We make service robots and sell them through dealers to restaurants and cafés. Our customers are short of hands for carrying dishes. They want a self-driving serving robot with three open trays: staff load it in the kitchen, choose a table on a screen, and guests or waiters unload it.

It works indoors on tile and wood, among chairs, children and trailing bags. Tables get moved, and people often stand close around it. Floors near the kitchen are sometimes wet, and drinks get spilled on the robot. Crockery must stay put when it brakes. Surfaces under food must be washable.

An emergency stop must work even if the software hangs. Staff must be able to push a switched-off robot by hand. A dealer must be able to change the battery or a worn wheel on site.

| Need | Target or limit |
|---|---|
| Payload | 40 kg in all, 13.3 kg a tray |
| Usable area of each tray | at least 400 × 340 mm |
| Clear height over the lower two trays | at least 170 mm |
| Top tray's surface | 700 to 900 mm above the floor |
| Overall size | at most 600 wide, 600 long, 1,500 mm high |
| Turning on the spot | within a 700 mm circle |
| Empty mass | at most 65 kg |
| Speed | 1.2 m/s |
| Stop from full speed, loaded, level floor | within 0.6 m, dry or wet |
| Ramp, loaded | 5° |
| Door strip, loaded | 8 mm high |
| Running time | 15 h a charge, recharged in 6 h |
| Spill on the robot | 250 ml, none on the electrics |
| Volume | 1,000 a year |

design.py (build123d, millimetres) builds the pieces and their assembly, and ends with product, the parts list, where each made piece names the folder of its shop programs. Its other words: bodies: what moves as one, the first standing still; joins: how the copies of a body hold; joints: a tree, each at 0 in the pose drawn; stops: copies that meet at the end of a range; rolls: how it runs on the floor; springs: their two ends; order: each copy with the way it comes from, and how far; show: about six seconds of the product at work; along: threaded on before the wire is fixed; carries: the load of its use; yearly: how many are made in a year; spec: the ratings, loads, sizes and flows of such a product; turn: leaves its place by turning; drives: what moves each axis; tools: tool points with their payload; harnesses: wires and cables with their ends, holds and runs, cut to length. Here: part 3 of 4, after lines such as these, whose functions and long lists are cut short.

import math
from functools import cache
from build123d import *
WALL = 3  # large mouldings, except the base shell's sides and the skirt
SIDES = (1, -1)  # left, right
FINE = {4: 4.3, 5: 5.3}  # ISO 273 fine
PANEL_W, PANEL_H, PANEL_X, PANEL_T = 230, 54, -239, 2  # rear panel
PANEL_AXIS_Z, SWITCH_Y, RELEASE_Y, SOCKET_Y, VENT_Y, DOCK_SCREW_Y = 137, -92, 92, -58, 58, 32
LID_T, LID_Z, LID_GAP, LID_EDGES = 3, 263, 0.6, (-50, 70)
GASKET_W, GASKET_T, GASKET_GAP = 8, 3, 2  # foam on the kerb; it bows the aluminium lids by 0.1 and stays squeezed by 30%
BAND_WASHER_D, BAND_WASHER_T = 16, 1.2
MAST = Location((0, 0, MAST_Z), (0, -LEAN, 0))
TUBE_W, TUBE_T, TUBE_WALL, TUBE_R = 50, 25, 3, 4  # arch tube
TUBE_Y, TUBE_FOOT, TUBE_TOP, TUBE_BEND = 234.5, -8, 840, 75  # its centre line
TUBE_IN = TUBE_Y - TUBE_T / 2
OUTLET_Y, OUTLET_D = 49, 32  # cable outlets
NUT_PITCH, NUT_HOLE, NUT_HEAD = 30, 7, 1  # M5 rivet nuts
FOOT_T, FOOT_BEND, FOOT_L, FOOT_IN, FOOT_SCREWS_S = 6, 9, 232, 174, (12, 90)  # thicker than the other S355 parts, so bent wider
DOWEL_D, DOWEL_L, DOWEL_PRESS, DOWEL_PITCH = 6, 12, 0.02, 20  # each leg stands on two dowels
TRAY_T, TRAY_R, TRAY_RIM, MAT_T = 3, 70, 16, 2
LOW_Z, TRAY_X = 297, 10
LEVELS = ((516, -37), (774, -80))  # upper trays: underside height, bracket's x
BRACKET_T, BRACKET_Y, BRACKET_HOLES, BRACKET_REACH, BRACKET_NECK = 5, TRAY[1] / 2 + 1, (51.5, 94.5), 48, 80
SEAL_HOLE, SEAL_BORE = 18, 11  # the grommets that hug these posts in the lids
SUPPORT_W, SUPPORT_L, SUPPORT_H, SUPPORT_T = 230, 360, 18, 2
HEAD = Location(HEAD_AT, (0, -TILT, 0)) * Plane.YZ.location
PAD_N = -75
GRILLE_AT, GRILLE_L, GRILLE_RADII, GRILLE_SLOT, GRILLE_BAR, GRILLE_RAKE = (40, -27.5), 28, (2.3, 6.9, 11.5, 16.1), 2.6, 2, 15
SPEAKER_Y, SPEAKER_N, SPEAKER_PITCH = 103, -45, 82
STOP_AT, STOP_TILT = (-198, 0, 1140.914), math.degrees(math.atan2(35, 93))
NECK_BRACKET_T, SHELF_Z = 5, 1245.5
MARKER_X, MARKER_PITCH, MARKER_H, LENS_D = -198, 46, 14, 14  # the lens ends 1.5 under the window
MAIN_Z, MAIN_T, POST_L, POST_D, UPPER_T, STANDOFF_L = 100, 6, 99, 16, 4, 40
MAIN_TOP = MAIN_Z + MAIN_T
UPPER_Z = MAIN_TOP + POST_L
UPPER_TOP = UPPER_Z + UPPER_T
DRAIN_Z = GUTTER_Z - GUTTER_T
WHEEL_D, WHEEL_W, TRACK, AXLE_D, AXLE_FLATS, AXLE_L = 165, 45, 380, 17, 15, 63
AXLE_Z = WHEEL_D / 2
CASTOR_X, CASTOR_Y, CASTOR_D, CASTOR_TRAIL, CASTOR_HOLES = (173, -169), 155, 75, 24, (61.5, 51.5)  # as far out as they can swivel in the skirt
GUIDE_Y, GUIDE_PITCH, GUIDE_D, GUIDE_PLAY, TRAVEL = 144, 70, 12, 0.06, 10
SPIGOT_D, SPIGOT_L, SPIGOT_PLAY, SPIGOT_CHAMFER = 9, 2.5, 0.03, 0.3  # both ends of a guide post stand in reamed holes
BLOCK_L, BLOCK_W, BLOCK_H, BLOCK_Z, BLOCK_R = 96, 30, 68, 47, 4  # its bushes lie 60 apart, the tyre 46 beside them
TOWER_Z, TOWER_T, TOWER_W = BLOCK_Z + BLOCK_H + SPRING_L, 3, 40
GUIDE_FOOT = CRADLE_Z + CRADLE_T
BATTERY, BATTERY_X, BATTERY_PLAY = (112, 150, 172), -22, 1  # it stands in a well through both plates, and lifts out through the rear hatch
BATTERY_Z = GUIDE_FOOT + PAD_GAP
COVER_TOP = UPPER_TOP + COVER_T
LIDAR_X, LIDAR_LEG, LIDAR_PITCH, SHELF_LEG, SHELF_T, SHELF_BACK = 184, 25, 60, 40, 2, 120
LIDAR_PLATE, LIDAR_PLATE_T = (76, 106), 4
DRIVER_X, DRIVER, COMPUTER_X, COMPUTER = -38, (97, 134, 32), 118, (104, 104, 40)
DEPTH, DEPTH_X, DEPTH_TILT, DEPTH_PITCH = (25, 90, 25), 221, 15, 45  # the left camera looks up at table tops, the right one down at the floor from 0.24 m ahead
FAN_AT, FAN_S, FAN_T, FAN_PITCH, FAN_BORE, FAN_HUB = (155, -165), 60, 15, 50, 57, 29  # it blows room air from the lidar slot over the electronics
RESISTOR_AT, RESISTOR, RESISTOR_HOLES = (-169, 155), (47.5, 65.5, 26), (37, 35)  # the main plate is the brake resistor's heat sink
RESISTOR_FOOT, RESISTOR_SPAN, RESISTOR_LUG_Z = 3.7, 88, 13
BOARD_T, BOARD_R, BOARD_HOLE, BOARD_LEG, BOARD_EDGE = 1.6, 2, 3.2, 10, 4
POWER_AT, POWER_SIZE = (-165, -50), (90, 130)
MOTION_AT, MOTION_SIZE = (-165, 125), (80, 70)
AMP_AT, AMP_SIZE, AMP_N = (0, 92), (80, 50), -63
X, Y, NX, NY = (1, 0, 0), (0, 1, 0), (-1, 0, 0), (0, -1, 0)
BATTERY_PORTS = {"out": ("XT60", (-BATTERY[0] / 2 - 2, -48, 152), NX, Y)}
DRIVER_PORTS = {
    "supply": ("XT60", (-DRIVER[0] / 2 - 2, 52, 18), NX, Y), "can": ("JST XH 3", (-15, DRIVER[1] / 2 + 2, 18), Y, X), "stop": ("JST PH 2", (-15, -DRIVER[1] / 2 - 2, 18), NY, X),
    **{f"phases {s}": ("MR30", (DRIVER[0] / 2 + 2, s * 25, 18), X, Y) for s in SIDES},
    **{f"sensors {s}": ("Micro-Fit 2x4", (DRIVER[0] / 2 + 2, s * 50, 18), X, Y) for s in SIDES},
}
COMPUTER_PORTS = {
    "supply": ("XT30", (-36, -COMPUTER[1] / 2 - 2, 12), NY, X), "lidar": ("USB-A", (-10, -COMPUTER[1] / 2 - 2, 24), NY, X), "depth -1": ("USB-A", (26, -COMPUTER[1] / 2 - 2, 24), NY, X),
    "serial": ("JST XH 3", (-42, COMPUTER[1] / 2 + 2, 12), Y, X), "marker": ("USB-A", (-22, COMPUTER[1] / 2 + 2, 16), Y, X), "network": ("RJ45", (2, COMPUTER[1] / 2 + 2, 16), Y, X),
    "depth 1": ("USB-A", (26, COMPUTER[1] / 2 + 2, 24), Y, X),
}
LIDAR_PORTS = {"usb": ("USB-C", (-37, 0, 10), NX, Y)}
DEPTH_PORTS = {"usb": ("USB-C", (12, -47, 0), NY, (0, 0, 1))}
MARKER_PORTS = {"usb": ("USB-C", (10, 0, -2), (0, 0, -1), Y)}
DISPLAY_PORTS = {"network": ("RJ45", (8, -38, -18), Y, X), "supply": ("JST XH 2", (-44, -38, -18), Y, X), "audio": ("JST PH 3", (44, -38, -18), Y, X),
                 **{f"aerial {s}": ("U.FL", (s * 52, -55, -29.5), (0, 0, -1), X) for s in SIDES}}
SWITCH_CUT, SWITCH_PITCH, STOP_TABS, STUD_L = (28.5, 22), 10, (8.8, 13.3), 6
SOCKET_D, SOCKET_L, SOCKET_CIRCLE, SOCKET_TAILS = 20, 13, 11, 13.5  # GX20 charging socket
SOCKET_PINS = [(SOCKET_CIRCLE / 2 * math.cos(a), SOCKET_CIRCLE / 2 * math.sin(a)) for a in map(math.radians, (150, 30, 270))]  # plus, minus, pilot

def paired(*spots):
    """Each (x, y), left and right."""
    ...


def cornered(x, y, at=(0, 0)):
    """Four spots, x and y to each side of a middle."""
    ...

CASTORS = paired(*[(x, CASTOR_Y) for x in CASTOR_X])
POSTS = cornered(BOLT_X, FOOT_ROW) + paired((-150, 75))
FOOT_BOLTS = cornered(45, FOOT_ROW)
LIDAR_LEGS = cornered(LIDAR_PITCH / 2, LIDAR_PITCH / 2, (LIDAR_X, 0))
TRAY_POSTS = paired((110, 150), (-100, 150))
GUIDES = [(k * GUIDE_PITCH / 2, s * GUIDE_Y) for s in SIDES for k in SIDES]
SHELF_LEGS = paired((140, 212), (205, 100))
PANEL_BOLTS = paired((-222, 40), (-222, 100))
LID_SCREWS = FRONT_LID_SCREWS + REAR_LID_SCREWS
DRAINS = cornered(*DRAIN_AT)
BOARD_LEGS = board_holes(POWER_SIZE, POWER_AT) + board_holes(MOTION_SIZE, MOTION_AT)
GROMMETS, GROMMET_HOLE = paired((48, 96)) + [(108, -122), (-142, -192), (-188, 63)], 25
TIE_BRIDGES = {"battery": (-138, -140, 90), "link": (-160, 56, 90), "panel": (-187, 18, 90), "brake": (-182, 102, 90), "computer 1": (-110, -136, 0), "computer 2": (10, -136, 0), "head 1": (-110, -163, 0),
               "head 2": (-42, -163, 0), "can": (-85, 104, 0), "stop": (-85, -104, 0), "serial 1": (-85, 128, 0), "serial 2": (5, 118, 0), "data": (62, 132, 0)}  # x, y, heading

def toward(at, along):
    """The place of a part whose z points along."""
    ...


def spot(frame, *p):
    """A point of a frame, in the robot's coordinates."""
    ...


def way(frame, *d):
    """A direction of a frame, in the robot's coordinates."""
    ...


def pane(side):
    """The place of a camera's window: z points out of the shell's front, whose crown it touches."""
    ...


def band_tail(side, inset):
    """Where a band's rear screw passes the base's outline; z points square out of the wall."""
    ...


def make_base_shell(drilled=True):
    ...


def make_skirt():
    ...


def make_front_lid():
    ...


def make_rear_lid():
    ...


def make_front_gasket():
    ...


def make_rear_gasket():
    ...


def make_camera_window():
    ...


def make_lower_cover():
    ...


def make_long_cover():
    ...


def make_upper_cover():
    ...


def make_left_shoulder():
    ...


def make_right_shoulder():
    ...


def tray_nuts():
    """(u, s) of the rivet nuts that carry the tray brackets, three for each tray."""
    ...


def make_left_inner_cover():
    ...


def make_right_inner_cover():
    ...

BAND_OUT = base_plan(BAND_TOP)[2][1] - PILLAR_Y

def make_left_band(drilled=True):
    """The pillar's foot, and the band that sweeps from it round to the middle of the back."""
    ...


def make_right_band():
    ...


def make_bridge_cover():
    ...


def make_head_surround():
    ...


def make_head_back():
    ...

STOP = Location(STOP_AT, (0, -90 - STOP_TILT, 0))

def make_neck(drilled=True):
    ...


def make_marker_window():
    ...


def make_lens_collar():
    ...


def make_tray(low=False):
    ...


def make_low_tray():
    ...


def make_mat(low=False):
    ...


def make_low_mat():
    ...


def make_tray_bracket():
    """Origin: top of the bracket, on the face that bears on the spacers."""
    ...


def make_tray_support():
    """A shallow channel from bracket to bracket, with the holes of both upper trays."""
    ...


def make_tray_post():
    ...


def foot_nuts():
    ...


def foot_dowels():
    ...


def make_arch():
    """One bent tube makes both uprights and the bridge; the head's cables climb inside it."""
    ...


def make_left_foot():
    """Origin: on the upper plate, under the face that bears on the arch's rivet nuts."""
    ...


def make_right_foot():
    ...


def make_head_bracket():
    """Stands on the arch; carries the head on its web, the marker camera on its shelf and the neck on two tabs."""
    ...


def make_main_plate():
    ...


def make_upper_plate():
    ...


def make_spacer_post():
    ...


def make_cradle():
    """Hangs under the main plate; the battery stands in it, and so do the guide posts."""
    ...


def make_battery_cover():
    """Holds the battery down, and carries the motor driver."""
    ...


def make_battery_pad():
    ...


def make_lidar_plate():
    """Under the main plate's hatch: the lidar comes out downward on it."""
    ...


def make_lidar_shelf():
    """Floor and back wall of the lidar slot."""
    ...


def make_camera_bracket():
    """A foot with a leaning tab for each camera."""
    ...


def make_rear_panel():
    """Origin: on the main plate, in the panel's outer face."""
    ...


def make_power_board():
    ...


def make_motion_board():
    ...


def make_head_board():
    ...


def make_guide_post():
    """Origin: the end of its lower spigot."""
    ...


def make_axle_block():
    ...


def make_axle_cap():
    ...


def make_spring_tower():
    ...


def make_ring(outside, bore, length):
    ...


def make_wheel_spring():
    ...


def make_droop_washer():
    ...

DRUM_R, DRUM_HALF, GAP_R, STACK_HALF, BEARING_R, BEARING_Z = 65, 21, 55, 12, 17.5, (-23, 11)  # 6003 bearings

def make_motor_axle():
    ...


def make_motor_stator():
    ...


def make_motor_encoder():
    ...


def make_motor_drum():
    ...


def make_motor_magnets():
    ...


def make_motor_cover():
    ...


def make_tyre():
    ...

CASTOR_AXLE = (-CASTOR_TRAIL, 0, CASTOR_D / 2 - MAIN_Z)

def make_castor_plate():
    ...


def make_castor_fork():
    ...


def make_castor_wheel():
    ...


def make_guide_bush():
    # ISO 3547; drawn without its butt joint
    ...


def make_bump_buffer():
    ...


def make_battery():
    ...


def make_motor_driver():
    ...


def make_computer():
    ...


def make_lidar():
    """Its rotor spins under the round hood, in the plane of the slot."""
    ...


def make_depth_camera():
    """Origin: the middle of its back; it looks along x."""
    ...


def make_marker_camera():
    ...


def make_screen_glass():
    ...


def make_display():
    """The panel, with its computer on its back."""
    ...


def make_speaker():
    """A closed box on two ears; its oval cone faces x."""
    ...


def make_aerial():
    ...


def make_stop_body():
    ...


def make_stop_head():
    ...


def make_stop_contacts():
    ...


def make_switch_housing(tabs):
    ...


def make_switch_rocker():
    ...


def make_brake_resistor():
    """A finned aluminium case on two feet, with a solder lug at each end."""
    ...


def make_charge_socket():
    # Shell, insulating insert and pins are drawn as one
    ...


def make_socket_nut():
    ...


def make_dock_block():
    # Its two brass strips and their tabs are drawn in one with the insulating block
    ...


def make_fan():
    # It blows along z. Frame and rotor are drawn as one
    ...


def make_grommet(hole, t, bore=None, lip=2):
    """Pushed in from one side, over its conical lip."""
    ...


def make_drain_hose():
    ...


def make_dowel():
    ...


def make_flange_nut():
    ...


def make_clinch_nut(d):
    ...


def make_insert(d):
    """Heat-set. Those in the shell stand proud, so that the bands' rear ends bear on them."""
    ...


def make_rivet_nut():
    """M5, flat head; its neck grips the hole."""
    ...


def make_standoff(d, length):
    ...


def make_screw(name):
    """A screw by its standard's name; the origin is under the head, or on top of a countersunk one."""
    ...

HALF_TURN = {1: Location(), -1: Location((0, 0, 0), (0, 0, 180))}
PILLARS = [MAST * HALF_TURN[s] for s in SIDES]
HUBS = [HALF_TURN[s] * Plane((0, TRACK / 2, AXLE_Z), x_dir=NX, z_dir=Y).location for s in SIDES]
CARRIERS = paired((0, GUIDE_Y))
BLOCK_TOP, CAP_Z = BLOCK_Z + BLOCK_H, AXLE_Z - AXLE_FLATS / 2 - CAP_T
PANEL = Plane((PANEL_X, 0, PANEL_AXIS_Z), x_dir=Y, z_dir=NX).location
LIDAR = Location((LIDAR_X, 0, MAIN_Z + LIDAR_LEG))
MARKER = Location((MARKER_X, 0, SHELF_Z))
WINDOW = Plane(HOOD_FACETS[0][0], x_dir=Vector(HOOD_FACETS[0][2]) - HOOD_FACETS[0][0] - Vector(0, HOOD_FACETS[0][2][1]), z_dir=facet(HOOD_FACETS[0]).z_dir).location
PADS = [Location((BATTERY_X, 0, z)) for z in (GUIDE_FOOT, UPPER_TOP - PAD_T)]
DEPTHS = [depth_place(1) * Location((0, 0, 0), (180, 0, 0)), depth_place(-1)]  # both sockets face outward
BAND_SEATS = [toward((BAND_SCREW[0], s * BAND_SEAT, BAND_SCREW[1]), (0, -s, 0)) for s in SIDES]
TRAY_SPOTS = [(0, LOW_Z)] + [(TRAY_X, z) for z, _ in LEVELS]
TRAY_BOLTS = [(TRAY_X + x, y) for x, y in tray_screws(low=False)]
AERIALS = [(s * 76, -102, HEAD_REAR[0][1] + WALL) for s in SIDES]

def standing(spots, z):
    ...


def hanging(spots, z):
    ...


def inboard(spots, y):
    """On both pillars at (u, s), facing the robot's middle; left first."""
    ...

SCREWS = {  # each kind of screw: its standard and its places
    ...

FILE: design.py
    "Tray screw": ("ISO10642 M4x16", [place for z, _ in LEVELS for place in standing(TRAY_BOLTS, z + TRAY_T)]),
}


def copies(part, places):
    return [place * part for place in places]


def screws(name):
    return copies(make_screw(SCREWS[name][0]), SCREWS[name][1])


if __name__ == "__main__":
    assembly = Compound(children=[
        Location((0, 0, MAIN_Z)) * make_main_plate(),  # Main plate-1
        Location((0, 0, MAIN_Z)) * make_cradle(),  # Cradle-1
        *copies(make_spacer_post(), standing(POSTS, MAIN_TOP)),  # Spacer post
        Location((0, 0, UPPER_Z)) * make_upper_plate(),  # Upper plate-1
        *copies(make_clinch_nut(6), hanging(FOOT_BOLTS, UPPER_Z)),  # Foot nut
        *copies(make_tray_post(), standing(TRAY_POSTS, UPPER_TOP)),  # Tray post
        *copies(make_grommet(GROMMET_HOLE, UPPER_T), standing(GROMMETS, UPPER_TOP)),  # Grommet
        *copies(make_castor_plate(), standing(CASTORS, MAIN_Z)),  # Castor plate
        *copies(make_castor_fork(), standing(CASTORS, MAIN_Z)),  # Castor fork
        *copies(make_castor_wheel(), [p * toward(CASTOR_AXLE, Y) for p in standing(CASTORS, MAIN_Z)]),  # Castor wheel
        *copies(make_guide_post(), standing(GUIDES, GUIDE_FOOT - SPIGOT_L)),  # Guide post
        *copies(make_droop_washer(), standing(GUIDES, GUIDE_FOOT)),  # Droop washer
        *copies(make_axle_block(), standing(CARRIERS, BLOCK_Z)),  # Axle block
        *copies(make_guide_bush(), standing(GUIDES, BLOCK_TOP) + hanging(GUIDES, BLOCK_Z)),  # Guide bush
        *copies(make_axle_cap(), standing(CARRIERS, CAP_Z)),  # Axle cap
        *copies(make_wheel_spring(), standing(GUIDES, BLOCK_TOP)),  # Wheel spring
        *copies(make_spring_tower(), standing(CARRIERS, MAIN_TOP)),  # Spring tower
        *copies(make_bump_buffer(), standing(CARRIERS, TOWER_Z)),  # Bump buffer
        *copies(make_motor_axle(), HUBS),  # Hub motor axle
        *copies(make_motor_stator(), HUBS),  # Hub motor stator
        *copies(make_motor_encoder(), HUBS),  # Hub motor encoder
        *copies(make_ring(22.8, AXLE_D, 10), [p * Location((0, 0, z)) for p in HUBS for z in BEARING_Z]),  # Hub bearing inner ring
        *copies(make_ring(2 * BEARING_R, 22.9, 10), [p * Location((0, 0, z)) for p in HUBS for z in BEARING_Z]),  # Hub bearing outer ring
        *copies(make_motor_magnets(), HUBS),  # Hub motor rotor
        *copies(make_motor_drum(), HUBS),  # Hub motor drum
        *copies(make_motor_cover(), HUBS),  # Hub motor cover
        *copies(make_tyre(), HUBS),  # Tyre
        *copies(make_battery_pad(), PADS),  # Battery pad
        Location((BATTERY_X, 0, BATTERY_Z)) * make_battery(),  # Battery-1
        Location((0, 0, UPPER_TOP)) * make_battery_cover(),  # Battery cover-1
        Location((LIDAR_X, 0, MAIN_Z - LIDAR_PLATE_T)) * make_lidar_plate(),  # Lidar plate-1
        *copies(make_standoff(4, LIDAR_LEG), standing(LIDAR_LEGS, MAIN_Z)),  # Short standoff
        LIDAR * make_lidar(),  # Lidar-1
        *copies(make_standoff(4, SHELF_LEG), standing(SHELF_LEGS, MAIN_TOP)),  # Shelf standoff
        Location((0, 0, MAIN_TOP + SHELF_LEG)) * make_lidar_shelf(),  # Slot shelf-1
        Location((DRIVER_X, 0, COVER_TOP)) * make_motor_driver(),  # Motor driver-1
        Location((COMPUTER_X, 0, UPPER_TOP)) * make_computer(),  # Computer-1
        *copies(make_standoff(3, BOARD_LEG), standing(BOARD_LEGS, UPPER_TOP)),  # Board standoff
        Location((*POWER_AT, UPPER_TOP + BOARD_LEG)) * make_power_board(),  # Power board-1
        Location((*MOTION_AT, UPPER_TOP + BOARD_LEG)) * make_motion_board(),  # Motion board-1
        Location() * make_camera_bracket(),  # Camera bracket-1
        *copies(make_depth_camera(), DEPTHS),  # Depth camera
        Location((PANEL_X, 0, MAIN_TOP)) * make_rear_panel(),  # Rear panel-1
        *copies(make_clinch_nut(4), standing(PANEL_BOLTS, MAIN_TOP + PANEL_T)),  # Panel nut
        PANEL * Location((SWITCH_Y, 0, 0)) * make_switch_housing(2),  # Main switch-1
        PANEL * Location((SWITCH_Y, 0, 1.1), (0, 8, 0)) * make_switch_rocker(),  # Main switch rocker-1
        PANEL * Location((RELEASE_Y, 0, 0)) * make_switch_housing(3),  # Brake release switch-1
        PANEL * Location((RELEASE_Y, 0, 1.1), (0, 8, 0)) * make_switch_rocker(),  # Brake release rocker-1
        Location((*RESISTOR_AT, MAIN_TOP)) * make_brake_resistor(),  # Brake resistor-1
        PANEL * Location((SOCKET_Y, 0, -PANEL_T)) * make_charge_socket(),  # Charging socket-1
        PANEL * Location((SOCKET_Y, 0, 0)) * make_socket_nut(),  # Socket nut-1
        PANEL * make_dock_block(),  # Dock block-1
        Location((*FAN_AT, UPPER_TOP)) * make_fan(),  # Fan-1
        *copies(make_standoff(4, STANDOFF_L), standing(LID_SCREWS, UPPER_TOP)),  # Deck standoff
        Location() * make_base_shell(),  # Base shell-1
        *copies(make_insert(3), [band_tail(s, BAND_OUT + WALL) for s in SIDES]),  # Insert
        *copies(make_camera_window(), [pane(s) for s in SIDES]),  # Camera window
        *copies(make_drain_hose(), hanging(DRAINS, DRAIN_Z)),  # Drain hose
        Location() * make_skirt(),  # Skirt-1
        Location((0, 0, LID_Z)) * make_front_lid(),  # Front lid-1
        Location((0, 0, LID_Z)) * make_rear_lid(),  # Rear lid-1
        Location((0, 0, LID_Z - GASKET_T)) * make_front_gasket(),  # Front gasket-1
        Location((0, 0, LID_Z - GASKET_T)) * make_rear_gasket(),  # Rear gasket-1
        *copies(make_grommet(SEAL_HOLE, LID_T, SEAL_BORE, lip=1.2), standing(TRAY_POSTS, LID_Z + LID_T)),  # Post grommet

        Location((0, TUBE_IN - NUT_HEAD, UPPER_TOP)) * make_left_foot(),  # Left arch foot-1
        Location((0, NUT_HEAD - TUBE_IN, UPPER_TOP)) * make_right_foot(),  # Right arch foot-1
        *copies(make_dowel(), inboard(foot_dowels(), TUBE_IN - NUT_HEAD - FOOT_T + DOWEL_L)),  # Dowel
        MAST * make_arch(),  # Arch-1
        *copies(make_rivet_nut(), inboard(tray_nuts() + foot_nuts(), TUBE_IN)),  # Rivet nut
        *copies(make_grommet(OUTLET_D, TUBE_WALL), [MAST * p for p in standing(paired((0, OUTLET_Y)), TUBE_TOP + TUBE_T / 2)]),  # Arch grommet
        MAST * make_left_inner_cover(),  # Left inner cover-1
        MAST * make_right_inner_cover(),  # Right inner cover-1
        Location() * make_left_band(),  # Left band-1
        Location() * make_right_band(),  # Right band-1
        *copies(make_insert(4), BAND_SEATS),  # Band insert
        *copies(make_ring(BAND_WASHER_D, FINE[4], BAND_WASHER_T), BAND_SEATS),  # Band washer
        *copies(make_lower_cover(), PILLARS),  # Lower pillar cover
        *copies(make_long_cover(), PILLARS),  # Long pillar cover
        *copies(make_upper_cover(), PILLARS),  # Upper pillar cover
        MAST * make_left_shoulder(),  # Left shoulder cover-1
        MAST * make_right_shoulder(),  # Right shoulder cover-1
        MAST * make_bridge_cover(),  # Bridge cover-1
        Location() * make_head_bracket(),  # Head bracket-1
        MARKER * make_marker_camera(),  # Marker camera-1
        MARKER * Location((0, 0, MARKER_H)) * make_lens_collar(),  # Lens collar-1
        Location() * make_neck(),  # Neck-1
        WINDOW * make_marker_window(),  # Marker window-1
        STOP * make_stop_body(),  # Emergency stop body-1
        STOP * make_stop_head(),  # Emergency stop button-1
        STOP * Location((0, 0, -WALL - 4)) * make_ring(20, 16, 4),  # Emergency stop nut-1
        STOP * make_stop_contacts(),  # Emergency stop contacts-1
        HEAD * make_head_back(),  # Head back-1
        HEAD * Location((*AMP_AT, AMP_N)) * make_head_board(),  # Head board-1
        *copies(make_speaker(), [HEAD * Location((s * SPEAKER_Y, GRILLE_AT[0], SPEAKER_N)) * HALF_TURN[s] for s in SIDES]),  # Speaker
        *copies(make_aerial(), [HEAD * Location(at) for at in AERIALS]),  # Aerial
        HEAD * make_head_surround(),  # Head surround-1
        HEAD * make_display(),  # Display-1
        HEAD * make_screen_glass(),  # Screen glass-1
        *copies(make_ring(10, 5.3, 5), inboard(tray_nuts(), TUBE_IN - NUT_HEAD)),  # Short spacer
        *copies(make_tray_bracket(), [Location((x, s * BRACKET_Y, z - SUPPORT_T)) * HALF_TURN[s] for s in SIDES for z, x in LEVELS]),  # Tray bracket
        *copies(make_tray_support(), [Location((x, 0, z)) for z, x in LEVELS]),  # Tray support
        Location((0, 0, LOW_Z)) * make_low_tray(),  # Low tray-1
        *copies(make_tray(), [Location((TRAY_X, 0, z)) for z, _ in LEVELS]),  # Tray
        Location((0, 0, LOW_Z + TRAY_T)) * make_low_mat(),  # Low mat-1
        *copies(make_mat(), [Location((TRAY_X, 0, z + TRAY_T)) for z, _ in LEVELS]),  # Mat
        *screws("Cradle screw"),  # Cradle screw
        *screws("Castor screw"),  # Castor screw
        *screws("Lower post screw"),  # Lower post screw
        *screws("Upper post screw"),  # Upper post screw
        *screws("Lower guide screw"),  # Lower guide screw
        *screws("Upper guide screw"),  # Upper guide screw
        *screws("Cap screw"),  # Cap screw
        *screws("Buffer screw"),  # Buffer screw
        *screws("Tower screw"),  # Tower screw
        *screws("Battery cover screw"),  # Battery cover screw
        *screws("Lidar screw"),  # Lidar screw
        *screws("Lidar plate screw"),  # Lidar plate screw
        *screws("Shelf screw"),  # Shelf screw
        *screws("Tray post screw"),  # Tray post screw
        *screws("Foot screw"),  # Foot screw
        *screws("Case screw"),  # Case screw
        *screws("Board screw"),  # Board screw
        *screws("Depth camera screw"),  # Depth camera screw
        *screws("Camera bracket screw"),  # Camera bracket screw
        *screws("Dock screw"),  # Dock screw
        *screws("Fan screw"),  # Fan screw
        *screws("Resistor screw"),  # Resistor screw
        *screws("Panel screw"),  # Panel screw
        *screws("Skirt screw"),  # Skirt screw
        *screws("Lid screw"),  # Lid screw
        *screws("Arch screw"),  # Arch screw
        *screws("Head bracket screw"),  # Head bracket screw
        *screws("Marker camera screw"),  # Marker camera screw
        *screws("Inner cover screw"),  # Inner cover screw
        *screws("Cover screw"),  # Cover screw
        *screws("Band screw"),  # Band screw
        *screws("Band tail screw"),  # Band tail screw
        *screws("Bridge cover screw"),  # Bridge cover screw
        *screws("Neck screw"),  # Neck screw
        *screws("Head back screw"),  # Head back screw
        *screws("Speaker screw"),  # Speaker screw
        *screws("Head board screw"),  # Head board screw
        *screws("Head screw"),  # Head screw
        *screws("Bracket screw"),  # Bracket screw
        *screws("Low tray screw"),  # Low tray screw
        *screws("Tray screw"),  # Tray screw
        *copies(make_flange_nut(), [place for z, _ in LEVELS for place in hanging(TRAY_BOLTS, z - SUPPORT_T - BRACKET_T)]),  # Tray nut
    ])


# ---------------------------------------------------------------- wiring
#
# Rails
#   25.9 V  battery, 15 A fuse, soft-start transistors and relay on the power board -> motor driver (Battery lead, Drive supply); 8.5 A at rated torque and speed
#   29.4 V  charging socket or dock strips, an ideal diode each, 10 A fuse -> battery, 8 A (Rear panel harness)
#   25.9 V  5 A fuse, main switch -> three converters of 3 A (Rear panel harness)
#   12 V    computer 1.7 A with its USB sensors, fan 0.13 A (Computer supply), relay coil, stop loop
#   12 V    display 0.7 A (Head harness, Display supply)
#   5 V     motion board 0.1 A (Board link), amplifier 0.5 A (Head harness)
# Drivers and inputs
#   hub motors (7 A a phase rated, 18 A for the seconds of a peak), their Hall sensors and encoders: motor driver (Motor leads), steered by the motion board (CAN lead)
#   lidar, both depth cameras, marker camera: computer, by USB; display: computer, by Ethernet; motion board: computer, by RS-232
#   stop button, first contact: holds off the driver's own quick stop (Driver stop lead) and a timer that cuts the drives 0.9 s later, with no firmware between (Stop lead, Head harness)
#   stop button, second contact: the motion board brakes by CAN, cuts the drives too, and reads back that transistors and relay have opened (Board link)
#   with the relay open, its rest contact brakes both motors through the brake resistor: 90 N, 8.5 A and 73 W at full speed (Brake harness)
#   brake release: opens that loop, so that the robot rolls freely with or without power, and holds the drives off meanwhile (Brake harness, Rear panel harness)
#   charging socket's pilot pin: holds the drives off while the charger is plugged in; it and the release tell the motion board (Rear panel harness, Board link)
#   speakers: head board, fed by the display's audio output; aerials: display

ABOVE, BELOW = (0, 0, 1), (0, 0, -1)
HAND = {1: "left", -1: "right"}
UNITS = {"Battery-1": (Location((BATTERY_X, 0, BATTERY_Z)), BATTERY_PORTS), "Motor driver-1": (Location((DRIVER_X, 0, COVER_TOP)), DRIVER_PORTS),
         "Computer-1": (Location((COMPUTER_X, 0, UPPER_TOP)), COMPUTER_PORTS), "Lidar-1": (LIDAR, LIDAR_PORTS),
         **{f"Depth camera-{k}": (place, DEPTH_PORTS) for k, place in enumerate(DEPTHS, 1)}, "Marker camera-1": (MARKER, MARKER_PORTS), "Display-1": (HEAD, DISPLAY_PORTS)}


def port(unit, name, copy=1, **more):
    frame, ports = UNITS[f"{unit}-{copy}"]
    kind, at, out, row = ports[name]
    return {"on": f"{unit}-{copy}", "by": kind, "at": spot(frame, *at), "out": way(frame, *out), "row": way(frame, *row), **more}


def header(board, ref, **more):
    return {"board": f"{board} board-1", "ref": ref, **more}


def tied(bridge, d, under=False):
    """A cable tie round a bundle d across and a bridge of the upper plate."""
    x, y, heading = TIE_BRIDGES[bridge]
    return {"tie": "Upper plate-1", "at": (x, y, UPPER_Z - d / 2 if under else UPPER_TOP + d / 2), "along": Y if heading else X}


def taped(y, d):
    """A bundle taped to the back of the head bracket's web, which takes its weight off the plugs."""
    return {"by": "tape", "on": "Head bracket-1", "at": spot(HEAD, y, -22, PAD_N - NECK_BRACKET_T - d / 2), "along": way(HEAD, -y / 40, 1, 0)}


def in_head(*points):
    return [spot(HEAD, *p) for p in points]


def up_the_arch(s):
    """Through the foot's window, up one leg, round its bend and out of the outlet on the bridge."""
    bend = [(0, s * (TUBE_Y - TUBE_BEND * (1 - math.cos(a))), TUBE_TOP - TUBE_BEND * (1 - math.sin(a))) for a in map(math.radians, (0, 30, 60, 90))]
    inside = [(0, s * (TUBE_Y + 2), 0), *[(1, s * (TUBE_Y + 3), rise) for rise in range(100, 600, 100)], (0, s * TUBE_Y, 600), (0, s * TUBE_Y, 700), *bend, (0, s * (OUTLET_Y + 35), TUBE_TOP), (0, s * OUTLET_Y, TUBE_TOP + TUBE_T / 2 - 1)]
    return [(5, s * 185, 230), (5, s * 217, 238)] + [spot(MAST, *p) for p in inside]


def lead(name, after, a, b, route, cores, holds=None, cover=None):
    """A harness of one run between two ends; cores: net, wire and amps for each pin in turn."""
    return {"name": name, "after": after, "ends": {"a": a, "b": b}, "holds": holds or {}, "runs": [{"via": ["a", *route, "b"], **({"cover": cover} if cover else {})}],
            "wires": [[net, f"a.{pin}", f"b.{pin}", wire, amps] for pin, (net, wire, amps) in enumerate(cores, 1)]}


def ready_made(name, after, a, b, route, kind, d, holds=None):
    return {"name": name, "after": after, "ends": {"a": a, "b": b}, "holds": holds or {}, "runs": [["a", *route, "b"]], "cables": [{"kind": kind, "d": d, "from": "a", "to": "b", "amps": 0.4 * (d > 2)}]}


def motor_leads(k, s):
    """A slack loop between the axle and the tower takes the suspension's travel."""
    sensors = zip(("+5V", "GND", "HALL_U", "HALL_V", "HALL_W", "ENC_A", "ENC_B", "TEMP"), ("red", "black", "yellow", "green", "blue", "white", "grey", "brown"))
    side = f"{HAND[s]} ones reach only the driver's {HAND[s]} half"
    return {
        "name": f"{HAND[s].title()} motor leads", "after": "Motor driver-1",
        "ends": {"motor": {"on": f"Hub motor axle-{k}", "by": "lead", "at": (0, s * (TRACK / 2 - AXLE_L), AXLE_Z), "out": (0, -s, 0), "pitch": 0},
                 "phases": port("Motor driver", f"phases {s}", keyed=side), "sensors": port("Motor driver", f"sensors {s}", keyed=side)},
        "holds": {"tower": {"tie": f"Spring tower-{k}", "at": (0, s * (GUIDE_Y - TOWER_W / 2 - 4.2), TOWER_Z + TOWER_T / 2), "along": X}, "fork": {"at": (46, s * 72, 233), "along": (0, -s, 0)}},
        "runs": [{"via": ["motor", 180, (-22, s * 96, 90), (-52, s * 98, 126), (-38, s * 113, 160), "tower", 120, (32, s * 115, 176), (48, s * 99, 207), "fork"], "cover": "braid"},
                 ["fork", 37, "sensors"], ["fork", 65, (44, s * 38, 231), "phases"]],
        "wires": [[f"PHASE_{phase}", f"motor.{pin}", f"phases.{pin}", f"AWG16 silicone {colour}", 7] for pin, (phase, colour) in enumerate(zip("UVW", ("yellow", "green", "blue")), 1)]
        + [[net, f"motor.{pin + 3}", f"sensors.{pin}", f"AWG26 silicone {colour}", 0.05] for pin, (net, colour) in enumerate(sensors, 1)],
    }


def on_panel(copy, by, y, depth, **pins):
    return {"on": copy, "by": by, "at": spot(PANEL, y, 0, -depth), "out": X, **pins}


STOP_PINS = {str(pin): spot(STOP, x, y, -34) for pin, (x, y) in enumerate(cornered(STOP_TABS[0] / 2, STOP_TABS[1] / 2), 1)}
SOCKET_CUPS = {str(pin): spot(PANEL, SOCKET_Y + x, y, -PANEL_T - SOCKET_TAILS) for pin, (x, y) in enumerate(SOCKET_PINS, 1)}

HARNESSES = [
    *[motor_leads(k, s) for k, s in enumerate(SIDES, 1)],
    lead("Battery lead", "Motor driver-1", header("Power", "J1"), port("Battery", "out"), [140, (-142, -170, 228), (-142, -192, 210), (-140, -174, 193), "t", 140, (-142, -90, 190), (-132, -54, 186)],
         [("GND", "AWG14 silicone black", 11), ("VBAT", "AWG14 silicone red", 11)], {"t": tied("battery", 7.4, under=True)}),
    lead("Drive supply", "Motor driver-1", header("Power", "J2"), port("Motor driver", "supply"), [56, (-132, 50, 226)], [("GND", "AWG14 silicone black", 8.5), ("VDRIVE", "AWG14 silicone red", 8.5)]),
    {"name": "Computer supply", "after": "Motor driver-1",
     "ends": {"board": header("Power", "J4"), "computer": port("Computer", "supply"), "header": header("Power", "J6"),
              "fan": {"on": "Fan-1", "by": "lead", "at": (FAN_AT[0] - FAN_S / 2, FAN_AT[1], UPPER_TOP + FAN_T - 1), "out": NX, "row": Y, "pitch": 1.2}},
     "holds": {"t1": tied("computer 1", 4), "t2": tied("computer 2", 4)},
     "runs": [["board", 64, (-149, -139, 216), "t1", 125, "t2", 130, (62, -128, 213), (81, -95, 219), "computer"],
              ["header", 130, (-192, -120, 246), (-170, -142, 232), (-140, -141, 214), "t1"], ["t2", 130, (60, -140, 213), (90, -152, 218), (104, -164, 222), "fan"]],
     "wires": [["GND", "board.1", "computer.1", "AWG20 black", 1.7], ["+12V", "board.2", "computer.2", "AWG20 yellow", 1.7],
               ["+12V", "header.1", "fan.1", "AWG26 red", 0.13], ["GND", "header.2", "fan.2", "AWG26 black", 0.13]]},
    lead("Board link", "Motor driver-1", header("Power", "J7"), header("Motion", "J1"), [135, (-165, -38, 246), (-163, 12, 236), "t", 70, (-162, 80, 228), (-164, 89, 242)],
         [(net, f"AWG26 {colour}", 0.1) for net, colour in (("+5V", "red"), ("GND", "black"), ("DRIVE_ON", "orange"), ("STOP_SENSE", "violet"), ("BAT_SENSE", "white"), ("DOCK_SENSE", "grey"), ("INHIBIT", "blue"),
                                                              ("DRIVE_SENSE", "brown"))],
         {"t": tied("link", 3.4)}),
    lead("Driver stop lead", "Motor driver-1", header("Power", "J8"), port("Motor driver", "stop"), [105, (-148, -97, 246), (-112, -103, 226), "t", 60, (-58, -95, 220)],
         [("STOP_RETURN", "AWG24 brown", 0.01), ("GND", "AWG24 black", 0.01)], {"t": tied("stop", 2.8)}, "twisted"),
    {"name": "Brake harness", "after": "Motor driver-1",
     "ends": {"board": header("Power", "J9"), "release": on_panel("Brake release switch-1", "spade 6.3", RELEASE_Y + SWITCH_PITCH / 2, 26, row=Y, pitch=SWITCH_PITCH),
              **{end: {"on": "Brake resistor-1", "by": "solder", "at": (RESISTOR_AT[0], RESISTOR_AT[1] + s * (RESISTOR_SPAN / 2 - 2), MAIN_TOP + RESISTOR_LUG_Z + 1.5), "out": ABOVE} for end, s in zip(("outer", "inner"), SIDES)}},
     "holds": {"t": tied("brake", 5.8, under=True), "y": {"at": (-174, 134, 190), "along": Y}},
     "runs": [["board", 165, (-152, -4, 252), (-172, 40, 244), (-182, 58, 224), (-182, 63, 204), (-182, 76, 194), "t", 37, "y", 100, (-170, 182, 170), "outer"],
              ["y", 100, (-172, 150, 174), (-170, 124, 154), "inner"], ["y", 150, (-160, 154, 182), (-144, 134, 168), (-148, 104, 148), (-170, 97, 138), "release"]],
     "wires": [["BRAKE", "board.1", "inner.1", "AWG16 silicone violet", 8.5], ["BRAKE_RETURN", "outer.1", "release.2", "AWG16 silicone grey", 8.5], ["GND", "board.2", "release.1", "AWG16 silicone black", 8.5]]},
    lead("CAN lead", "Motor driver-1", header("Motion", "J2"), port("Motor driver", "can"), [75, (-122, 111, 241), (-108, 106, 218), "t", 60, (-58, 95, 220)],
         [("CANH", "AWG24 yellow", 0.05), ("CANL", "AWG24 green", 0.05), ("GND", "AWG24 black", 0.05)], {"t": tied("can", 3)}, "twisted"),
    lead("Serial lead", "Motor driver-1", header("Motion", "J3"), port("Computer", "serial"), [75, (-122, 137, 240), (-108, 131, 218), "t1", 95, "t2", 124, (52, 117, 212), (74, 97, 216)],
         [("TXD>RXD", "AWG26 white", 0.01), ("RXD>TXD", "AWG26 blue", 0.01), ("GND", "AWG26 black", 0.01)], {"t1": tied("serial 1", 2.6), "t2": tied("serial 2", 2.6)}, "twisted"),
    ready_made("Lidar cable", "Motor driver-1", port("Computer", "lidar"), port("Lidar", "usb"), [145, (108, -108, 230), (108, -124, 208), (106, -104, 182), "t", 105, (104, -30, 160), (104, -8, 140)], "USB cable", 3.5,
               {"t": {"by": "tape", "on": "Slot shelf-1", "at": (SHELF_BACK - 1.8, -65, 174), "along": Y}}),
    *[ready_made(f"{HAND[s].title()} camera cable", "Camera bracket screw-1", port("Computer", f"depth {s}"), port("Depth camera", "usb", k, exit=NX), [85, (156, s * 106, 233)], "USB cable", 3.5) for k, s in enumerate(SIDES, 1)],
    {"name": "Rear panel harness", "after": "@rear panel",
     "ends": {"board": header("Power", "J3"), "switch": on_panel("Main switch-1", "spade 6.3", SWITCH_Y + SWITCH_PITCH / 2, 26, row=Y, pitch=SWITCH_PITCH),
              "release": on_panel("Brake release switch-1", "spade 6.3", RELEASE_Y - SWITCH_PITCH, 26, row=Y),
              "socket": on_panel("Charging socket-1", "solder", SOCKET_Y, PANEL_T + SOCKET_TAILS, pins=SOCKET_CUPS), "dock": on_panel("Dock block-1", "spade 6.3", 0, 12, row=ABOVE, pitch=7)},
     "holds": {"t": tied("panel", 8.2, under=True), "y1": {"at": (-183, -16, 168), "along": BELOW}, "y2": {"at": (-178, -48, 140), "along": NY}},
     "runs": [["board", 115, (-187, 50, 226), (-187, 64, 208), (-187, 48, 190), "t", 53, "y1", 46, "y2", 60, (-178, -76, 137), "switch"], ["y1", 65, (-190, -4, 140), "dock"], ["y2", 56, (-190, -62, 138), "socket"],
              ["y1", 130, (-172, 10, 152), (-172, 58, 140), "release"]],
     "wires": [["VLOGIC", "board.5", "switch.1", "AWG18 silicone red", 2], ["VSW", "board.6", "switch.2", "AWG18 silicone orange", 2],
               ["VSOCKET", "board.4", "socket.1", "AWG16 silicone red", 8], ["GND", "board.3", "socket.2", "AWG16 silicone black", 8], ["INHIBIT", "board.1", "socket.3", "AWG22 silicone blue", 0.01],
               ["VDOCK", "board.8", "dock.2", "AWG16 silicone red", 8], ["GND", "board.7", "dock.1", "AWG16 silicone black", 8], ["INHIBIT", "board.2", "release.1", "AWG22 silicone blue", 0.01]]},
    # The next two are drawn through the arch on the bench, and plugged in once it stands
    lead("Head harness", "@arch", header("Power", "J5"), header("Head", "J1", after="@head back"),
         [105, (-172, -152, 218), (-146, -163, 213), "t1", 72, "t2", 1165, (-12, -166, 217), *up_the_arch(-1), "t3", 160, (-152, -14, 1165), (-156, -12, 1184), *in_head((-12, 28, -77), (-12, 36, -48), (-12, 58, -26))],
         [(net, f"AWG22 {colour}", amps) for net, colour, amps in (("STOP_FEED", "orange", 0.05), ("STOP_SENSE", "violet", 0.01), ("+12V_HEAD", "yellow", 0.7), ("+5V", "red", 0.5),
                                                                     ("STOP_RETURN", "brown", 0.05), ("GND", "black", 0.01), ("GND", "black", 0.7), ("GND", "black", 0.5))],
         {"t1": tied("head 1", 6.4), "t2": tied("head 2", 6.4), "t3": taped(-20, 6.4)}, "braid"),
    {"name": "Data harness", "after": "@arch",
     "ends": {"network": port("Computer", "network"), "usb": port("Computer", "marker"), "display": port("Display", "network"), "camera": port("Marker camera", "usb")},
     "holds": {"t": tied("data", 7.6), "y": taped(20, 7.6)},
     "runs": [["network", 110, (112, 118, 220), "t"], ["usb", 85, (92, 118, 218), "t"], {"via": ["t", 1192, (22, 140, 216), *up_the_arch(1), "y"], "cover": "braid"},
              ["y", 175, (-160, 12, 1174), *in_head((12, 26, -77), (12, 36, -44), (10, 16, -19)), "display"], ["y", 105, (-178, 8, 1190), "camera"]],
     "cables": [{"kind": "Cat6", "d": 3.8, "from": "network", "to": "display"}, {"kind": "USB cable", "d": 3.5, "from": "usb", "to": "camera", "amps": 0.4}]},
    lead("Stop lead", "@neck", header("Head", "J6"), {"on": "Emergency stop contacts-1", "by": "solder", "at": spot(STOP, 0, 0, -34), "out": way(STOP, 0, 0, -1), "pins": STOP_PINS, "after": "Emergency stop contacts-1"},
         [145, *in_head((5, 62, -38), (1, 42, -54), (0, 36, -77)), (-158, 0, 1186), (-149, 0, 1166)],
         [("STOP_FEED", "AWG24 orange", 0.05), ("STOP_RETURN", "AWG24 brown", 0.05), ("STOP_SENSE", "AWG24 violet", 0.01), ("GND", "AWG24 black", 0.01)]),
    *[lead(f"{HAND[s].title()} speaker lead", "@head back", header("Head", ref, keyed="each lead reaches only its own side"),
           {"on": f"Speaker-{k}", "by": "lead", "at": spot(HEAD, s * (SPEAKER_Y - 9), 68, -36), "out": (0, -s, 0), "row": way(HEAD, 0, 1, 0), "pitch": 1.2}, [95, *in_head((s * 40, 104, -38), (s * 68, 78, -36))],
           [(f"{HAND[s].upper()}_P", "AWG26 red", 0.4), (f"{HAND[s].upper()}_N", "AWG26 black", 0.4)]) for k, s, ref in zip((1, 2), SIDES, ("J4", "J5"))],
    lead("Display supply", "@neck", header("Head", "J2"), port("Display", "supply"), [150, *in_head((-40, 76, -36), (-60, 30, -30), (-48, -12, -19))], [("+12V_DISPLAY", "AWG22 yellow", 0.7), ("GND", "AWG22 black", 0.7)], cover="twisted"),
    lead("Audio lead", "@neck", header("Head", "J3"), port("Display", "audio"), [150, *in_head((36, 66, -36), (66, 28, -30), (48, -12, -19))],
         [("LEFT", "AWG26 white", 0.01), ("GND", "AWG26 black", 0.01), ("RIGHT", "AWG26 red", 0.01)], cover="twisted"),
    *[ready_made(f"{HAND[s].title()} aerial lead", "@neck", {"on": f"Aerial-{k}", "by": "lead", "at": spot(HEAD, y, v + 20, n + 0.8), "out": way(HEAD, 0, 1, 0)},
                 port("Display", f"aerial {s}", exit=way(HEAD, 0, 1, 0)), [140, *in_head((s * 80, -30, -48), (s * 66, -8, -40), (s * 52, -30, -33))], "coax", 1.13)
      for k, s, (y, v, n) in zip((1, 2), SIDES, AERIALS)],
]


# ---------------------------------------------------------------- product

WHITE, GREY, BLACK = "#eceef1 plastic", "#44484a plastic", "#1d1f21 paint"
STEEL, STRONG_STEEL, SHEET_ALUMINIUM = "mild steel S235", "structural steel S355", "aluminium 5052-H32"
CORNERS = ["front left", "front right", "rear left", "rear right"]
MOTOR = "brushless hub motor 24 V 150 W, direct drive, 6 N m rated, 15 N m peak, 165 x 45 solid tyre, Hall sensors and 4096-count encoder"
CASTOR = "swivel castor with double ball race and 75 x 25 polyurethane wheel, 100 high, 75 kg"
STOP_BUTTON = "emergency stop button with conical 30 mm mushroom, 16 mm hole, twist release, 2 NC"
SWITCH = "snap-in rocker switch for a 28.5 x 22 cut-out, 1-pole, 16 A"
RELEASE = "snap-in rocker switch for a 28.5 x 22 cut-out, 1-pole changeover, 16 A at 24 V DC"
SOCKET = "GX aviation connector, 20 mm panel socket, 3 pins, 10 A"
DISPLAY = "10.1 inch touch display with Android computer and bonded cover glass, 12 V 8 W"


def made(folder, material, finish, **more):
    return {"folder": folder, "material": material, "finish": finish, **more}


def bought(name, material, finish, grams, **more):
    return {"bought": name, "material": material, "finish": finish, "grams": grams, **more}


def thread(d, start, end, male=False, pitch=None):
    return {"male": male, "d": d, "pitch": pitch or {3: 0.5, 4: 0.7, 5: 0.8, 6: 1}[d], "from": start, "to": end}


def standoff(d, length):
    threads = [thread(d, (0, 0, 0), (0, 0, -STUD_L), male=True), thread(d, (0, 0, length), (0, 0, length - 2 * d - 1))]
    return bought(f"male-female hexagon standoff M{d} x {length} + {STUD_L}, brass", "brass", "brass", round(0.022 * d * d * length, 1), threads=threads)


def screw(standard):
    """Machine screws carry a nylon patch, which unlike a liquid lock does not crack the covers."""
    if standard.startswith("ISO7380-2"):
        return bought("flanged button head socket screw M6 x 10, with thread lock (nylon patch)", "steel, class 10.9", "blackened steel", 3.8, threads=[thread(6, (0, 0, 0), (0, 0, -10), male=True)])
    return {"bought": standard if standard.startswith("TAPPING") else f"{standard} with thread lock (nylon patch)", "finish": "blackened steel"}


def named(name, *numbers):
    return [f"{name}-{k}" for k in numbers]


def every(name, count):
    return named(name, *range(1, count + 1))


def put(names, side=ABOVE, travel=60):
    return {"put": [names] if isinstance(names, str) else names, "from": side, "travel": travel}


def driven(name, *numbers):
    """The steps that drive screws of one kind along their axes, one step for each direction."""
    steps = {}
    for k, place in enumerate(SCREWS[name][1], 1):
        if k in numbers or not numbers:
            axis = way(place, 0, 0, 1)
            steps.setdefault(tuple(round(v, 2) for v in axis), put([], axis, 60))["put"].append(f"{name}-{k}")
    return list(steps.values())


def both_sides(name, count, outward, travel=60):
    """The first half of the copies on the left and the rest on the right, from outside or from the middle."""
    names = every(name, count)
    return [put(half, (0, s * (1 if outward else -1), 0), travel) for s, half in zip(SIDES, (names[:count // 2], names[count // 2:]))]


def stator(k):
    return [f"Hub motor {part}-{k}" for part in ("axle", "stator", "encoder")] + named("Hub bearing inner ring", 2 * k - 1, 2 * k)


def rotor(k):
    return [f"Hub motor {part}-{k}" for part in ("rotor", "drum", "cover")] + named("Hub bearing outer ring", 2 * k - 1, 2 * k) + [f"Tyre-{k}"]


def bushes(k):
    return named("Guide bush", 2 * k - 1, 2 * k, 2 * k + 3, 2 * k + 4)


def suspension_steps(k, s):
    return [
        {"group": f"{HAND[s]} block", "steps": [{"put": [f"Axle block-{k}"]}, put(bushes(k)[:2]), put(bushes(k)[2:], BELOW)]},
        put(f"@{HAND[s]} block", travel=220),
        put(named("Wheel spring", 2 * k - 1, 2 * k), travel=100),
        {"group": f"{HAND[s]} tower", "steps": [{"put": [f"Spring tower-{k}"]}, put(f"Bump buffer-{k}", BELOW, 70), *driven("Buffer screw", k)]},
        put(f"@{HAND[s]} tower", travel=110),
    ]


DRIVES = list(enumerate(SIDES, 1))
ALONG_MAST, FACING, STOP_AXIS = way(MAST, 0, 0, 1), way(HEAD, 0, 0, 1), way(STOP, 0, 0, 1)
TRAYS, MATS = ["Low tray-1", "Tray-1", "Tray-2"], ["Low mat-1", "Mat-1", "Mat-2"]
PAYLOAD_KG = 40

product = {
    "name": "Three-tray restaurant serving robot",
    "yearly": 1000,
    "pieces": {
        "Main plate": made("main_plate", STEEL, "zinc steel"),
        "Cradle": made("cradle", STEEL, "zinc steel"),
        "Spacer post": made("spacer_post", "free-cutting steel 11SMnPb30", "zinc steel"),
        "Upper plate": made("upper_plate", STEEL, "zinc steel"),
        "Guide post": made("guide_post", "stainless steel 303", "stainless steel"),
        "Droop washer": made("droop_washer", "rubber NBR", "black rubber"),
        "Axle block": made("axle_block", "aluminium 6061-T6", "aluminium"),
        "Axle cap": made("axle_cap", STRONG_STEEL, "zinc steel"),
        "Wheel spring": made("wheel_spring", "spring steel", "blackened steel"),
        "Spring tower": made("spring_tower", STEEL, "zinc steel"),
        "Battery pad": made("battery_pad", "foam", "black rubber"),  # self-adhesive EPDM
        "Battery cover": made("battery_cover", STEEL, "zinc steel"),
        "Lidar plate": made("lidar_plate", STEEL, "zinc steel"),
        "Slot shelf": made("slot_shelf", SHEET_ALUMINIUM, "#303335 paint"),
        "Power board": made("power_board", "FR4", "green"),
        "Motion board": made("motion_board", "FR4", "green"),
        "Head board": made("head_board", "FR4", "green"),
        "Camera bracket": made("camera_bracket", STEEL, "zinc steel"),
        "Rear panel": made("rear_panel", STEEL, "#303335 paint"),
        "Base shell": made("base_shell", "ABS", GREY),
        "Skirt": made("skirt", "ABS", "#2f3132 plastic"),
        "Front lid": made("front_lid", SHEET_ALUMINIUM, BLACK),
        "Rear lid": made("rear_lid", SHEET_ALUMINIUM, BLACK),
        "Front gasket": made("front_gasket", "foam", "black rubber"),  # soft self-adhesive EPDM, as is the next
        "Rear gasket": made("rear_gasket", "foam", "black rubber"),
        "Camera window": made("camera_window", "acrylic", "clear"),
        "Left arch foot": made("left_foot", STRONG_STEEL, "zinc steel"),
        "Right arch foot": made("right_foot", STRONG_STEEL, "zinc steel"),
        "Arch": made("arch", "aluminium 6063-T6", "aluminium"),
        "Left inner cover": made("left_inner_cover", "ABS", "#2f3132 plastic"),
        "Right inner cover": made("right_inner_cover", "ABS", "#2f3132 plastic"),
        "Left band": made("left_band", "PC-ABS", WHITE),
        "Right band": made("right_band", "PC-ABS", WHITE),
        "Lower pillar cover": made("lower_cover", "PC-ABS", WHITE),
        "Long pillar cover": made("long_cover", "PC-ABS", WHITE),
        "Upper pillar cover": made("upper_cover", "PC-ABS", WHITE),
        "Left shoulder cover": made("left_shoulder", "PC-ABS", WHITE),
        "Right shoulder cover": made("right_shoulder", "PC-ABS", WHITE),
        "Bridge cover": made("bridge_cover", "ABS", "#2f3132 plastic"),
        "Head bracket": made("head_bracket", STRONG_STEEL, "zinc steel"),
        "Neck": made("neck", "PC-ABS", WHITE),
        "Marker window": made("marker_window", "acrylic", "#151012 plastic"),  # black to the eye, clear to infrared
        "Lens collar": made("lens_collar", "foam", "black rubber"),  # soft EPDM sponge, opaque to infrared
        "Head back": made("head_back", "PC-ABS", WHITE),
        "Head surround": made("head_surround", "ABS", "#55585f paint"),
        "Tray bracket": made("tray_bracket", STRONG_STEEL, "#26282a paint"),
        "Tray support": made("tray_support", SHEET_ALUMINIUM, "#26282a paint"),
        "Tray post": made("tray_post", "free-cutting steel 11SMnPb30", "#26282a paint"),
        "Low tray": made("low_tray", SHEET_ALUMINIUM, "#34373a paint"),
        "Tray": made("tray", SHEET_ALUMINIUM, "#34373a paint"),
        "Low mat": made("low_mat", "silicone", "#3b3e42 rubber"),
        "Mat": made("mat", "silicone", "#3b3e42 rubber"),
        "Hub motor axle": bought(MOTOR, "steel", "steel", 170),
        "Hub motor stator": bought(MOTOR, "electrical steel and copper", "copper", 1300),
        "Hub motor encoder": bought(MOTOR, "FR4", "green plastic", 30),
        "Hub bearing inner ring": bought(MOTOR, "bearing steel", "steel", 14),
        "Hub bearing outer ring": bought(MOTOR, "bearing steel", "steel", 26),
        "Hub motor rotor": bought(MOTOR, "neodymium magnets", "nickel", 220),
        "Hub motor drum": bought(MOTOR, "aluminium with a steel ring", "black paint", 720),
        "Hub motor cover": bought(MOTOR, "aluminium", "black paint", 160),
        "Tyre": bought(MOTOR, "rubber", "black rubber", 420),
        "Castor plate": bought(CASTOR, "zinc steel", "zinc steel", 153),
        "Castor fork": bought(CASTOR, "zinc steel", "zinc steel", 194),
        "Castor wheel": bought(CASTOR, "rubber", "grey", 87),  # polyurethane on a nylon hub
        "Guide bush": bought("flanged composite bush 12 x 14 x 9, flange 20", "mild steel strip with sintered bronze and PTFE lining", "tin-plated steel", 4),
        "Bump buffer": bought("rubber stop buffer 28 x 40, M6 insert", "rubber", "black rubber", 30, threads=[thread(6, (0, 0, 0), (0, 0, -10))]),
        "Grommet": bought("rubber grommet for a 25 mm hole, 25 x 19, 4 mm panel", "rubber", "black rubber", 3, flexible=True),
        "Arch grommet": bought("rubber grommet for a 32 mm hole, 32 x 26, 3 mm panel", "rubber", "black rubber", 4, flexible=True),
        "Post grommet": bought("rubber grommet for an 18 mm hole, 18 x 11, 3 mm panel", "rubber", "black rubber", 2, flexible=True),
        "Drain hose": bought("silicone hose 10 x 13, 224 long", "silicone", "grey rubber", 14),
        "Battery": bought("lithium-ion battery pack 25.9 V 35 Ah, with handle, protection board and thermistor", "cells in an ABS case", "#1f5fae plastic", 4650),  # 7 x 10 cells 18650 of 3.5 Ah; nine tenths of it last 18 h
        "Lidar": bought("360 degree lidar scanner, 25 m, USB, 5 V 2 W", "PC", "black plastic", 190),
        "Depth camera": bought("colour and depth camera 90 x 25 x 25, USB, 5 V 2 W", "aluminium", "black paint", 75, threads=[thread(3, (0, s * DEPTH_PITCH / 2, 0), (6, s * DEPTH_PITCH / 2, 0)) for s in SIDES]),
        "Marker camera": bought("infrared ceiling marker camera with lamps, 120 degrees, USB, 5 V 2 W", "PC", "black plastic", 40),
        "Motor driver": bought("two-channel servo driver for hub motors, 24 to 48 V, 15 A a channel, 30 A peak, CAN, isolated quick-stop input", "aluminium", "black paint", 430),
        "Computer": bought("fanless navigation computer, 12 V 12 W", "aluminium", "aluminium", 600),
        "Main switch": bought(SWITCH, "pa66", "black plastic", 11),
        "Main switch rocker": bought(SWITCH, "pa66", "black plastic", 3.6),
        "Brake release switch": bought(RELEASE, "pa66", "black plastic", 12),
        "Brake release rocker": bought(RELEASE, "pa66", "yellow plastic", 3.6),
        "Brake resistor": bought("aluminium-housed wirewound resistor HS100, 1 ohm, rated 100 W on a heat sink", "aluminium", "aluminium", 115),
        "Charging socket": bought(SOCKET, "zinc alloy, nickel plated", "nickel", 19, threads=[thread(SOCKET_D, (0, 0, 0), (0, 0, SOCKET_L), male=True, pitch=1)]),
        "Socket nut": bought(SOCKET, "brass, nickel plated", "nickel", 2.4, threads=[thread(SOCKET_D, (0, 0, 0), (0, 0, 2), pitch=1)]),
        "Dock block": bought("docking contact block 80 x 40, two strips, 10 A", "pa66 and brass", "dark grey plastic", 54, threads=[thread(3, (s * DOCK_SCREW_Y, 0, 0), (s * DOCK_SCREW_Y, 0, 6)) for s in SIDES]),
        "Fan": bought("axial fan 60 x 60 x 15, 12 V 1.6 W, 28 m3/h", "pbt, glass-filled", "black plastic", 41),
        "Emergency stop body": bought(STOP_BUTTON, "pa6", "nickel", 5, threads=[thread(16, (0, 0, -9.5), (0, 0, -0.5), male=True, pitch=1)]),
        "Emergency stop button": bought(STOP_BUTTON, "pa6", "#d01c14 plastic", 6),
        "Emergency stop nut": bought(STOP_BUTTON, "pa6", "grey plastic", 1.5, threads=[thread(16, (0, 0, 0), (0, 0, 4), pitch=1)]),
        "Emergency stop contacts": bought(STOP_BUTTON, "pa6", "grey plastic", 5),
        "Speaker": bought("boxed oval loudspeaker 70 x 35 x 18, 8 ohm 3 W", "ABS", "black plastic", 35),
        "Aerial": bought("self-adhesive 2.4 GHz antenna 40 x 12", "FR4", "black plastic", 2),
        "Display": bought(DISPLAY, "steel and FR4", "steel", 420),
        "Screen glass": bought(DISPLAY, "glass", "#0d0f12 glass", 200),
        "Rivet nut": bought("steel rivet nut M5 with flat head, as set in a 3 mm wall", "zinc steel", "zinc steel", 2, threads=[thread(5, (0, 0, -4.3), (0, 0, -9.8))]),
        "Foot nut": {"bought": "CLINCH M6"},
        "Panel nut": {"bought": "CLINCH M4"},
        "Insert": {"bought": "INSERT M3x4"},
        "Band insert": {"bought": "INSERT M4x4"},
        "Band washer": bought("large or penny washer M4, 16 x 1.2, zinc steel", "mild steel", "zinc steel", 1.8),
        "Dowel": {"bought": f"ISO2338 {DOWEL_D}x{DOWEL_L}"},
        "Tray nut": bought("flange nut M4, smooth, class 8, zinc plated", "steel, class 8", "zinc steel", 1.5, threads=[thread(4, (0, 0, 0), (0, 0, 4.6))]),
        "Short spacer": bought("aluminium round spacer M5 x 5, plain, outside 10", "aluminium", "black paint", 0.8),
        "Board standoff": standoff(3, BOARD_LEG),
        "Short standoff": standoff(4, LIDAR_LEG),
        "Shelf standoff": standoff(4, SHELF_LEG),
        "Deck standoff": standoff(4, STANDOFF_L),
        **{name: screw(standard) for name, (standard, _) in SCREWS.items()},
    },

    "bodies": {
        "chassis": ["Main plate-1"],
        **{f"{HAND[s]} carrier": [f"Axle block-{k}", f"Axle cap-{k}", *named("Cap screw", 2 * k - 1, 2 * k), *bushes(k), *stator(k)] for k, s in DRIVES},
        **{f"{HAND[s]} wheel": rotor(k) for k, s in DRIVES},
        **{f"{corner} fork": [f"Castor fork-{k}"] for k, corner in enumerate(CORNERS, 1)},
        **{f"{corner} castor wheel": [f"Castor wheel-{k}"] for k, corner in enumerate(CORNERS, 1)},
        "stop button": ["Emergency stop button-1"],
        "rocker": ["Main switch rocker-1"],
        "release rocker": ["Brake release rocker-1"],
    },
    "joins": [
        *[[bush, f"Axle block-{k}", "press"] for k, _ in DRIVES for bush in bushes(k)],
        *[[nut, "Arch-1", "crimp"] for nut in every("Rivet nut", 20)],  # setting folds a collar behind the wall, which is not drawn
        *[[nut, "Upper plate-1", "press"] for nut in every("Foot nut", 4)],
        *[[nut, "Rear panel-1", "press"] for nut in every("Panel nut", 4)],
        *[[insert, "Base shell-1", "press"] for insert in every("Insert", 2)],  # knurled, and melted in hot
        *[[f"Band insert-{k}", f"{HAND[s].title()} band-1", "press"] for k, s in DRIVES],
        *[[dowel, f"{HAND[s].title()} arch foot-1", "press"] for k, s in DRIVES for dowel in named("Dowel", 2 * k - 1, 2 * k)],
        *[[hose, "Base shell-1", "press"] for hose in every("Drain hose", 4)],  # stretched over its spigot
        *[[mat, tray, "rests"] for mat, tray in zip(MATS, TRAYS)],
        *[[aerial, "Head back-1", "glue"] for aerial in every("Aerial", 2)],  # self-adhesive
        *[[f"Droop washer-{k}", f"Guide post-{k}", "press"] for k in range(1, 5)],  # rubber, stretched over the post
        ["Lens collar-1", "Marker camera-1", "press"],
        ["Battery pad-1", "Cradle-1", "glue"], ["Battery pad-2", "Battery cover-1", "glue"], ["Front gasket-1", "Front lid-1", "glue"], ["Rear gasket-1", "Rear lid-1", "glue"],  # self-adhesive
        *[[window, "Base shell-1", "glue"] for window in every("Camera window", 2)],
        ["Marker window-1", "Neck-1", "glue"], ["Screen glass-1", "Head surround-1", "glue"],  # double-sided tape, whose thickness is not drawn
        ["Main switch-1", "Rear panel-1", "snap"], ["Brake release switch-1", "Rear panel-1", "snap"],
    ],
    "joints": [
        # A wheel drops below 0 only over a dip, or while the castors stand on a sill.
        *[{"name": f"{HAND[s]} suspension", "type": "slide", "on": "chassis", "moves": f"{HAND[s]} carrier", "at": (0, s * GUIDE_Y, AXLE_Z), "axis": ABOVE, "range": (-TRAVEL, TRAVEL)} for s in SIDES],
        *[{"name": f"{HAND[s]} wheel", "type": "hinge", "on": f"{HAND[s]} carrier", "moves": f"{HAND[s]} wheel", "at": (0, s * TRACK / 2, AXLE_Z), "axis": Y} for s in SIDES],
        *[{"name": f"{corner} swivel", "type": "hinge", "on": "chassis", "moves": f"{corner} fork", "at": (x, y, MAIN_Z), "axis": ABOVE} for corner, (x, y) in zip(CORNERS, CASTORS)],
        *[{"name": f"{corner} castor wheel", "type": "hinge", "on": f"{corner} fork", "moves": f"{corner} castor wheel", "at": (x - CASTOR_TRAIL, y, CASTOR_D / 2), "axis": Y} for corner, (x, y) in zip(CORNERS, CASTORS)],
        {"name": "emergency stop", "type": "slide", "on": "chassis", "moves": "stop button", "at": STOP_AT, "axis": way(STOP, 0, 0, -1), "range": (0, 4)},  # the twist that releases it is no joint here
        {"name": "main switch", "type": "hinge", "on": "chassis", "moves": "rocker", "at": spot(PANEL, SWITCH_Y, 0, 1.1), "axis": way(PANEL, 0, 1, 0), "range": (-16, 0)},
        {"name": "brake release", "type": "hinge", "on": "chassis", "moves": "release rocker", "at": spot(PANEL, RELEASE_Y, 0, 1.1), "axis": way(PANEL, 0, 1, 0), "range": (-16, 0)},
    ],
    "stops": [
        *[{"joint": f"{HAND[s]} suspension", "at": -TRAVEL, "between": [bushes(k)[2], f"Droop washer-{2 * k - 1}"]} for k, s in DRIVES],
        *[{"joint": f"{HAND[s]} suspension", "at": TRAVEL, "between": [f"Axle block-{k}", f"Bump buffer-{k}"]} for k, s in DRIVES],
    ],
    "springs": [{"copy": f"Wheel spring-{k}", "from": [f"{HAND[1 if y > 0 else -1]} carrier", (x, y, BLOCK_TOP)], "to": ["chassis", (x, y, TOWER_Z)]} for k, (x, y) in enumerate(GUIDES, 1)],
    # 834 degrees a second on 165 mm tyres is 1.2 m/s
    "drives": [{"joint": f"{HAND[s]} wheel", "by": [f"Hub motor stator-{k}", f"Hub motor rotor-{k}"], "rated": 6, "peak": 15, "speed": 834, "brake": False} for k, s in DRIVES],
    "rolls": {"along": X, "wheels": [[f"{HAND[s]} wheel", f"Tyre-{k}"] for k, s in DRIVES] + [[f"{corner} castor wheel", f"Castor wheel-{k}"] for k, corner in enumerate(CORNERS, 1)]},
    "tools": [{"on": tray, "at": (x, 0, z + TRAY_T), "payload_kg": round(PAYLOAD_KG / 3, 2)} for tray, (x, z) in zip(TRAYS, TRAY_SPOTS)],
    "carries": [{"on": [tray], "newtons": round(PAYLOAD_KG / 3 * 9.81)} for tray in TRAYS],
    "harnesses": HARNESSES,
    "order": [
        {"put": ["Main plate-1"]},
        put("Cradle-1", BELOW), *driven("Cradle screw"),
        *[put([f"Castor {part}-{k}" for part in ("plate", "fork", "wheel")], BELOW, 90) for k in range(1, 5)],
        # Each fork is swung aside, and its screws are driven straight up
        *[{"put": every("Castor screw", 16)[k::2], "path": [(0, 0, -14), (0, s * 8, 0), (0, 0, -100)]} for k, s in enumerate(SIDES)],
        put(every("Guide post", 4), travel=90), *driven("Lower guide screw"), put(every("Droop washer", 4), travel=120),
        *[step for k, s in DRIVES for step in suspension_steps(k, s)], *driven("Upper guide screw"), *driven("Tower screw"),  # the posts place the towers
        *[step for k, _ in DRIVES for step in (put(stator(k) + rotor(k), BELOW, 180), put(f"Axle cap-{k}", BELOW, 90))], *driven("Cap screw"),  # a worn wheel leaves the same way
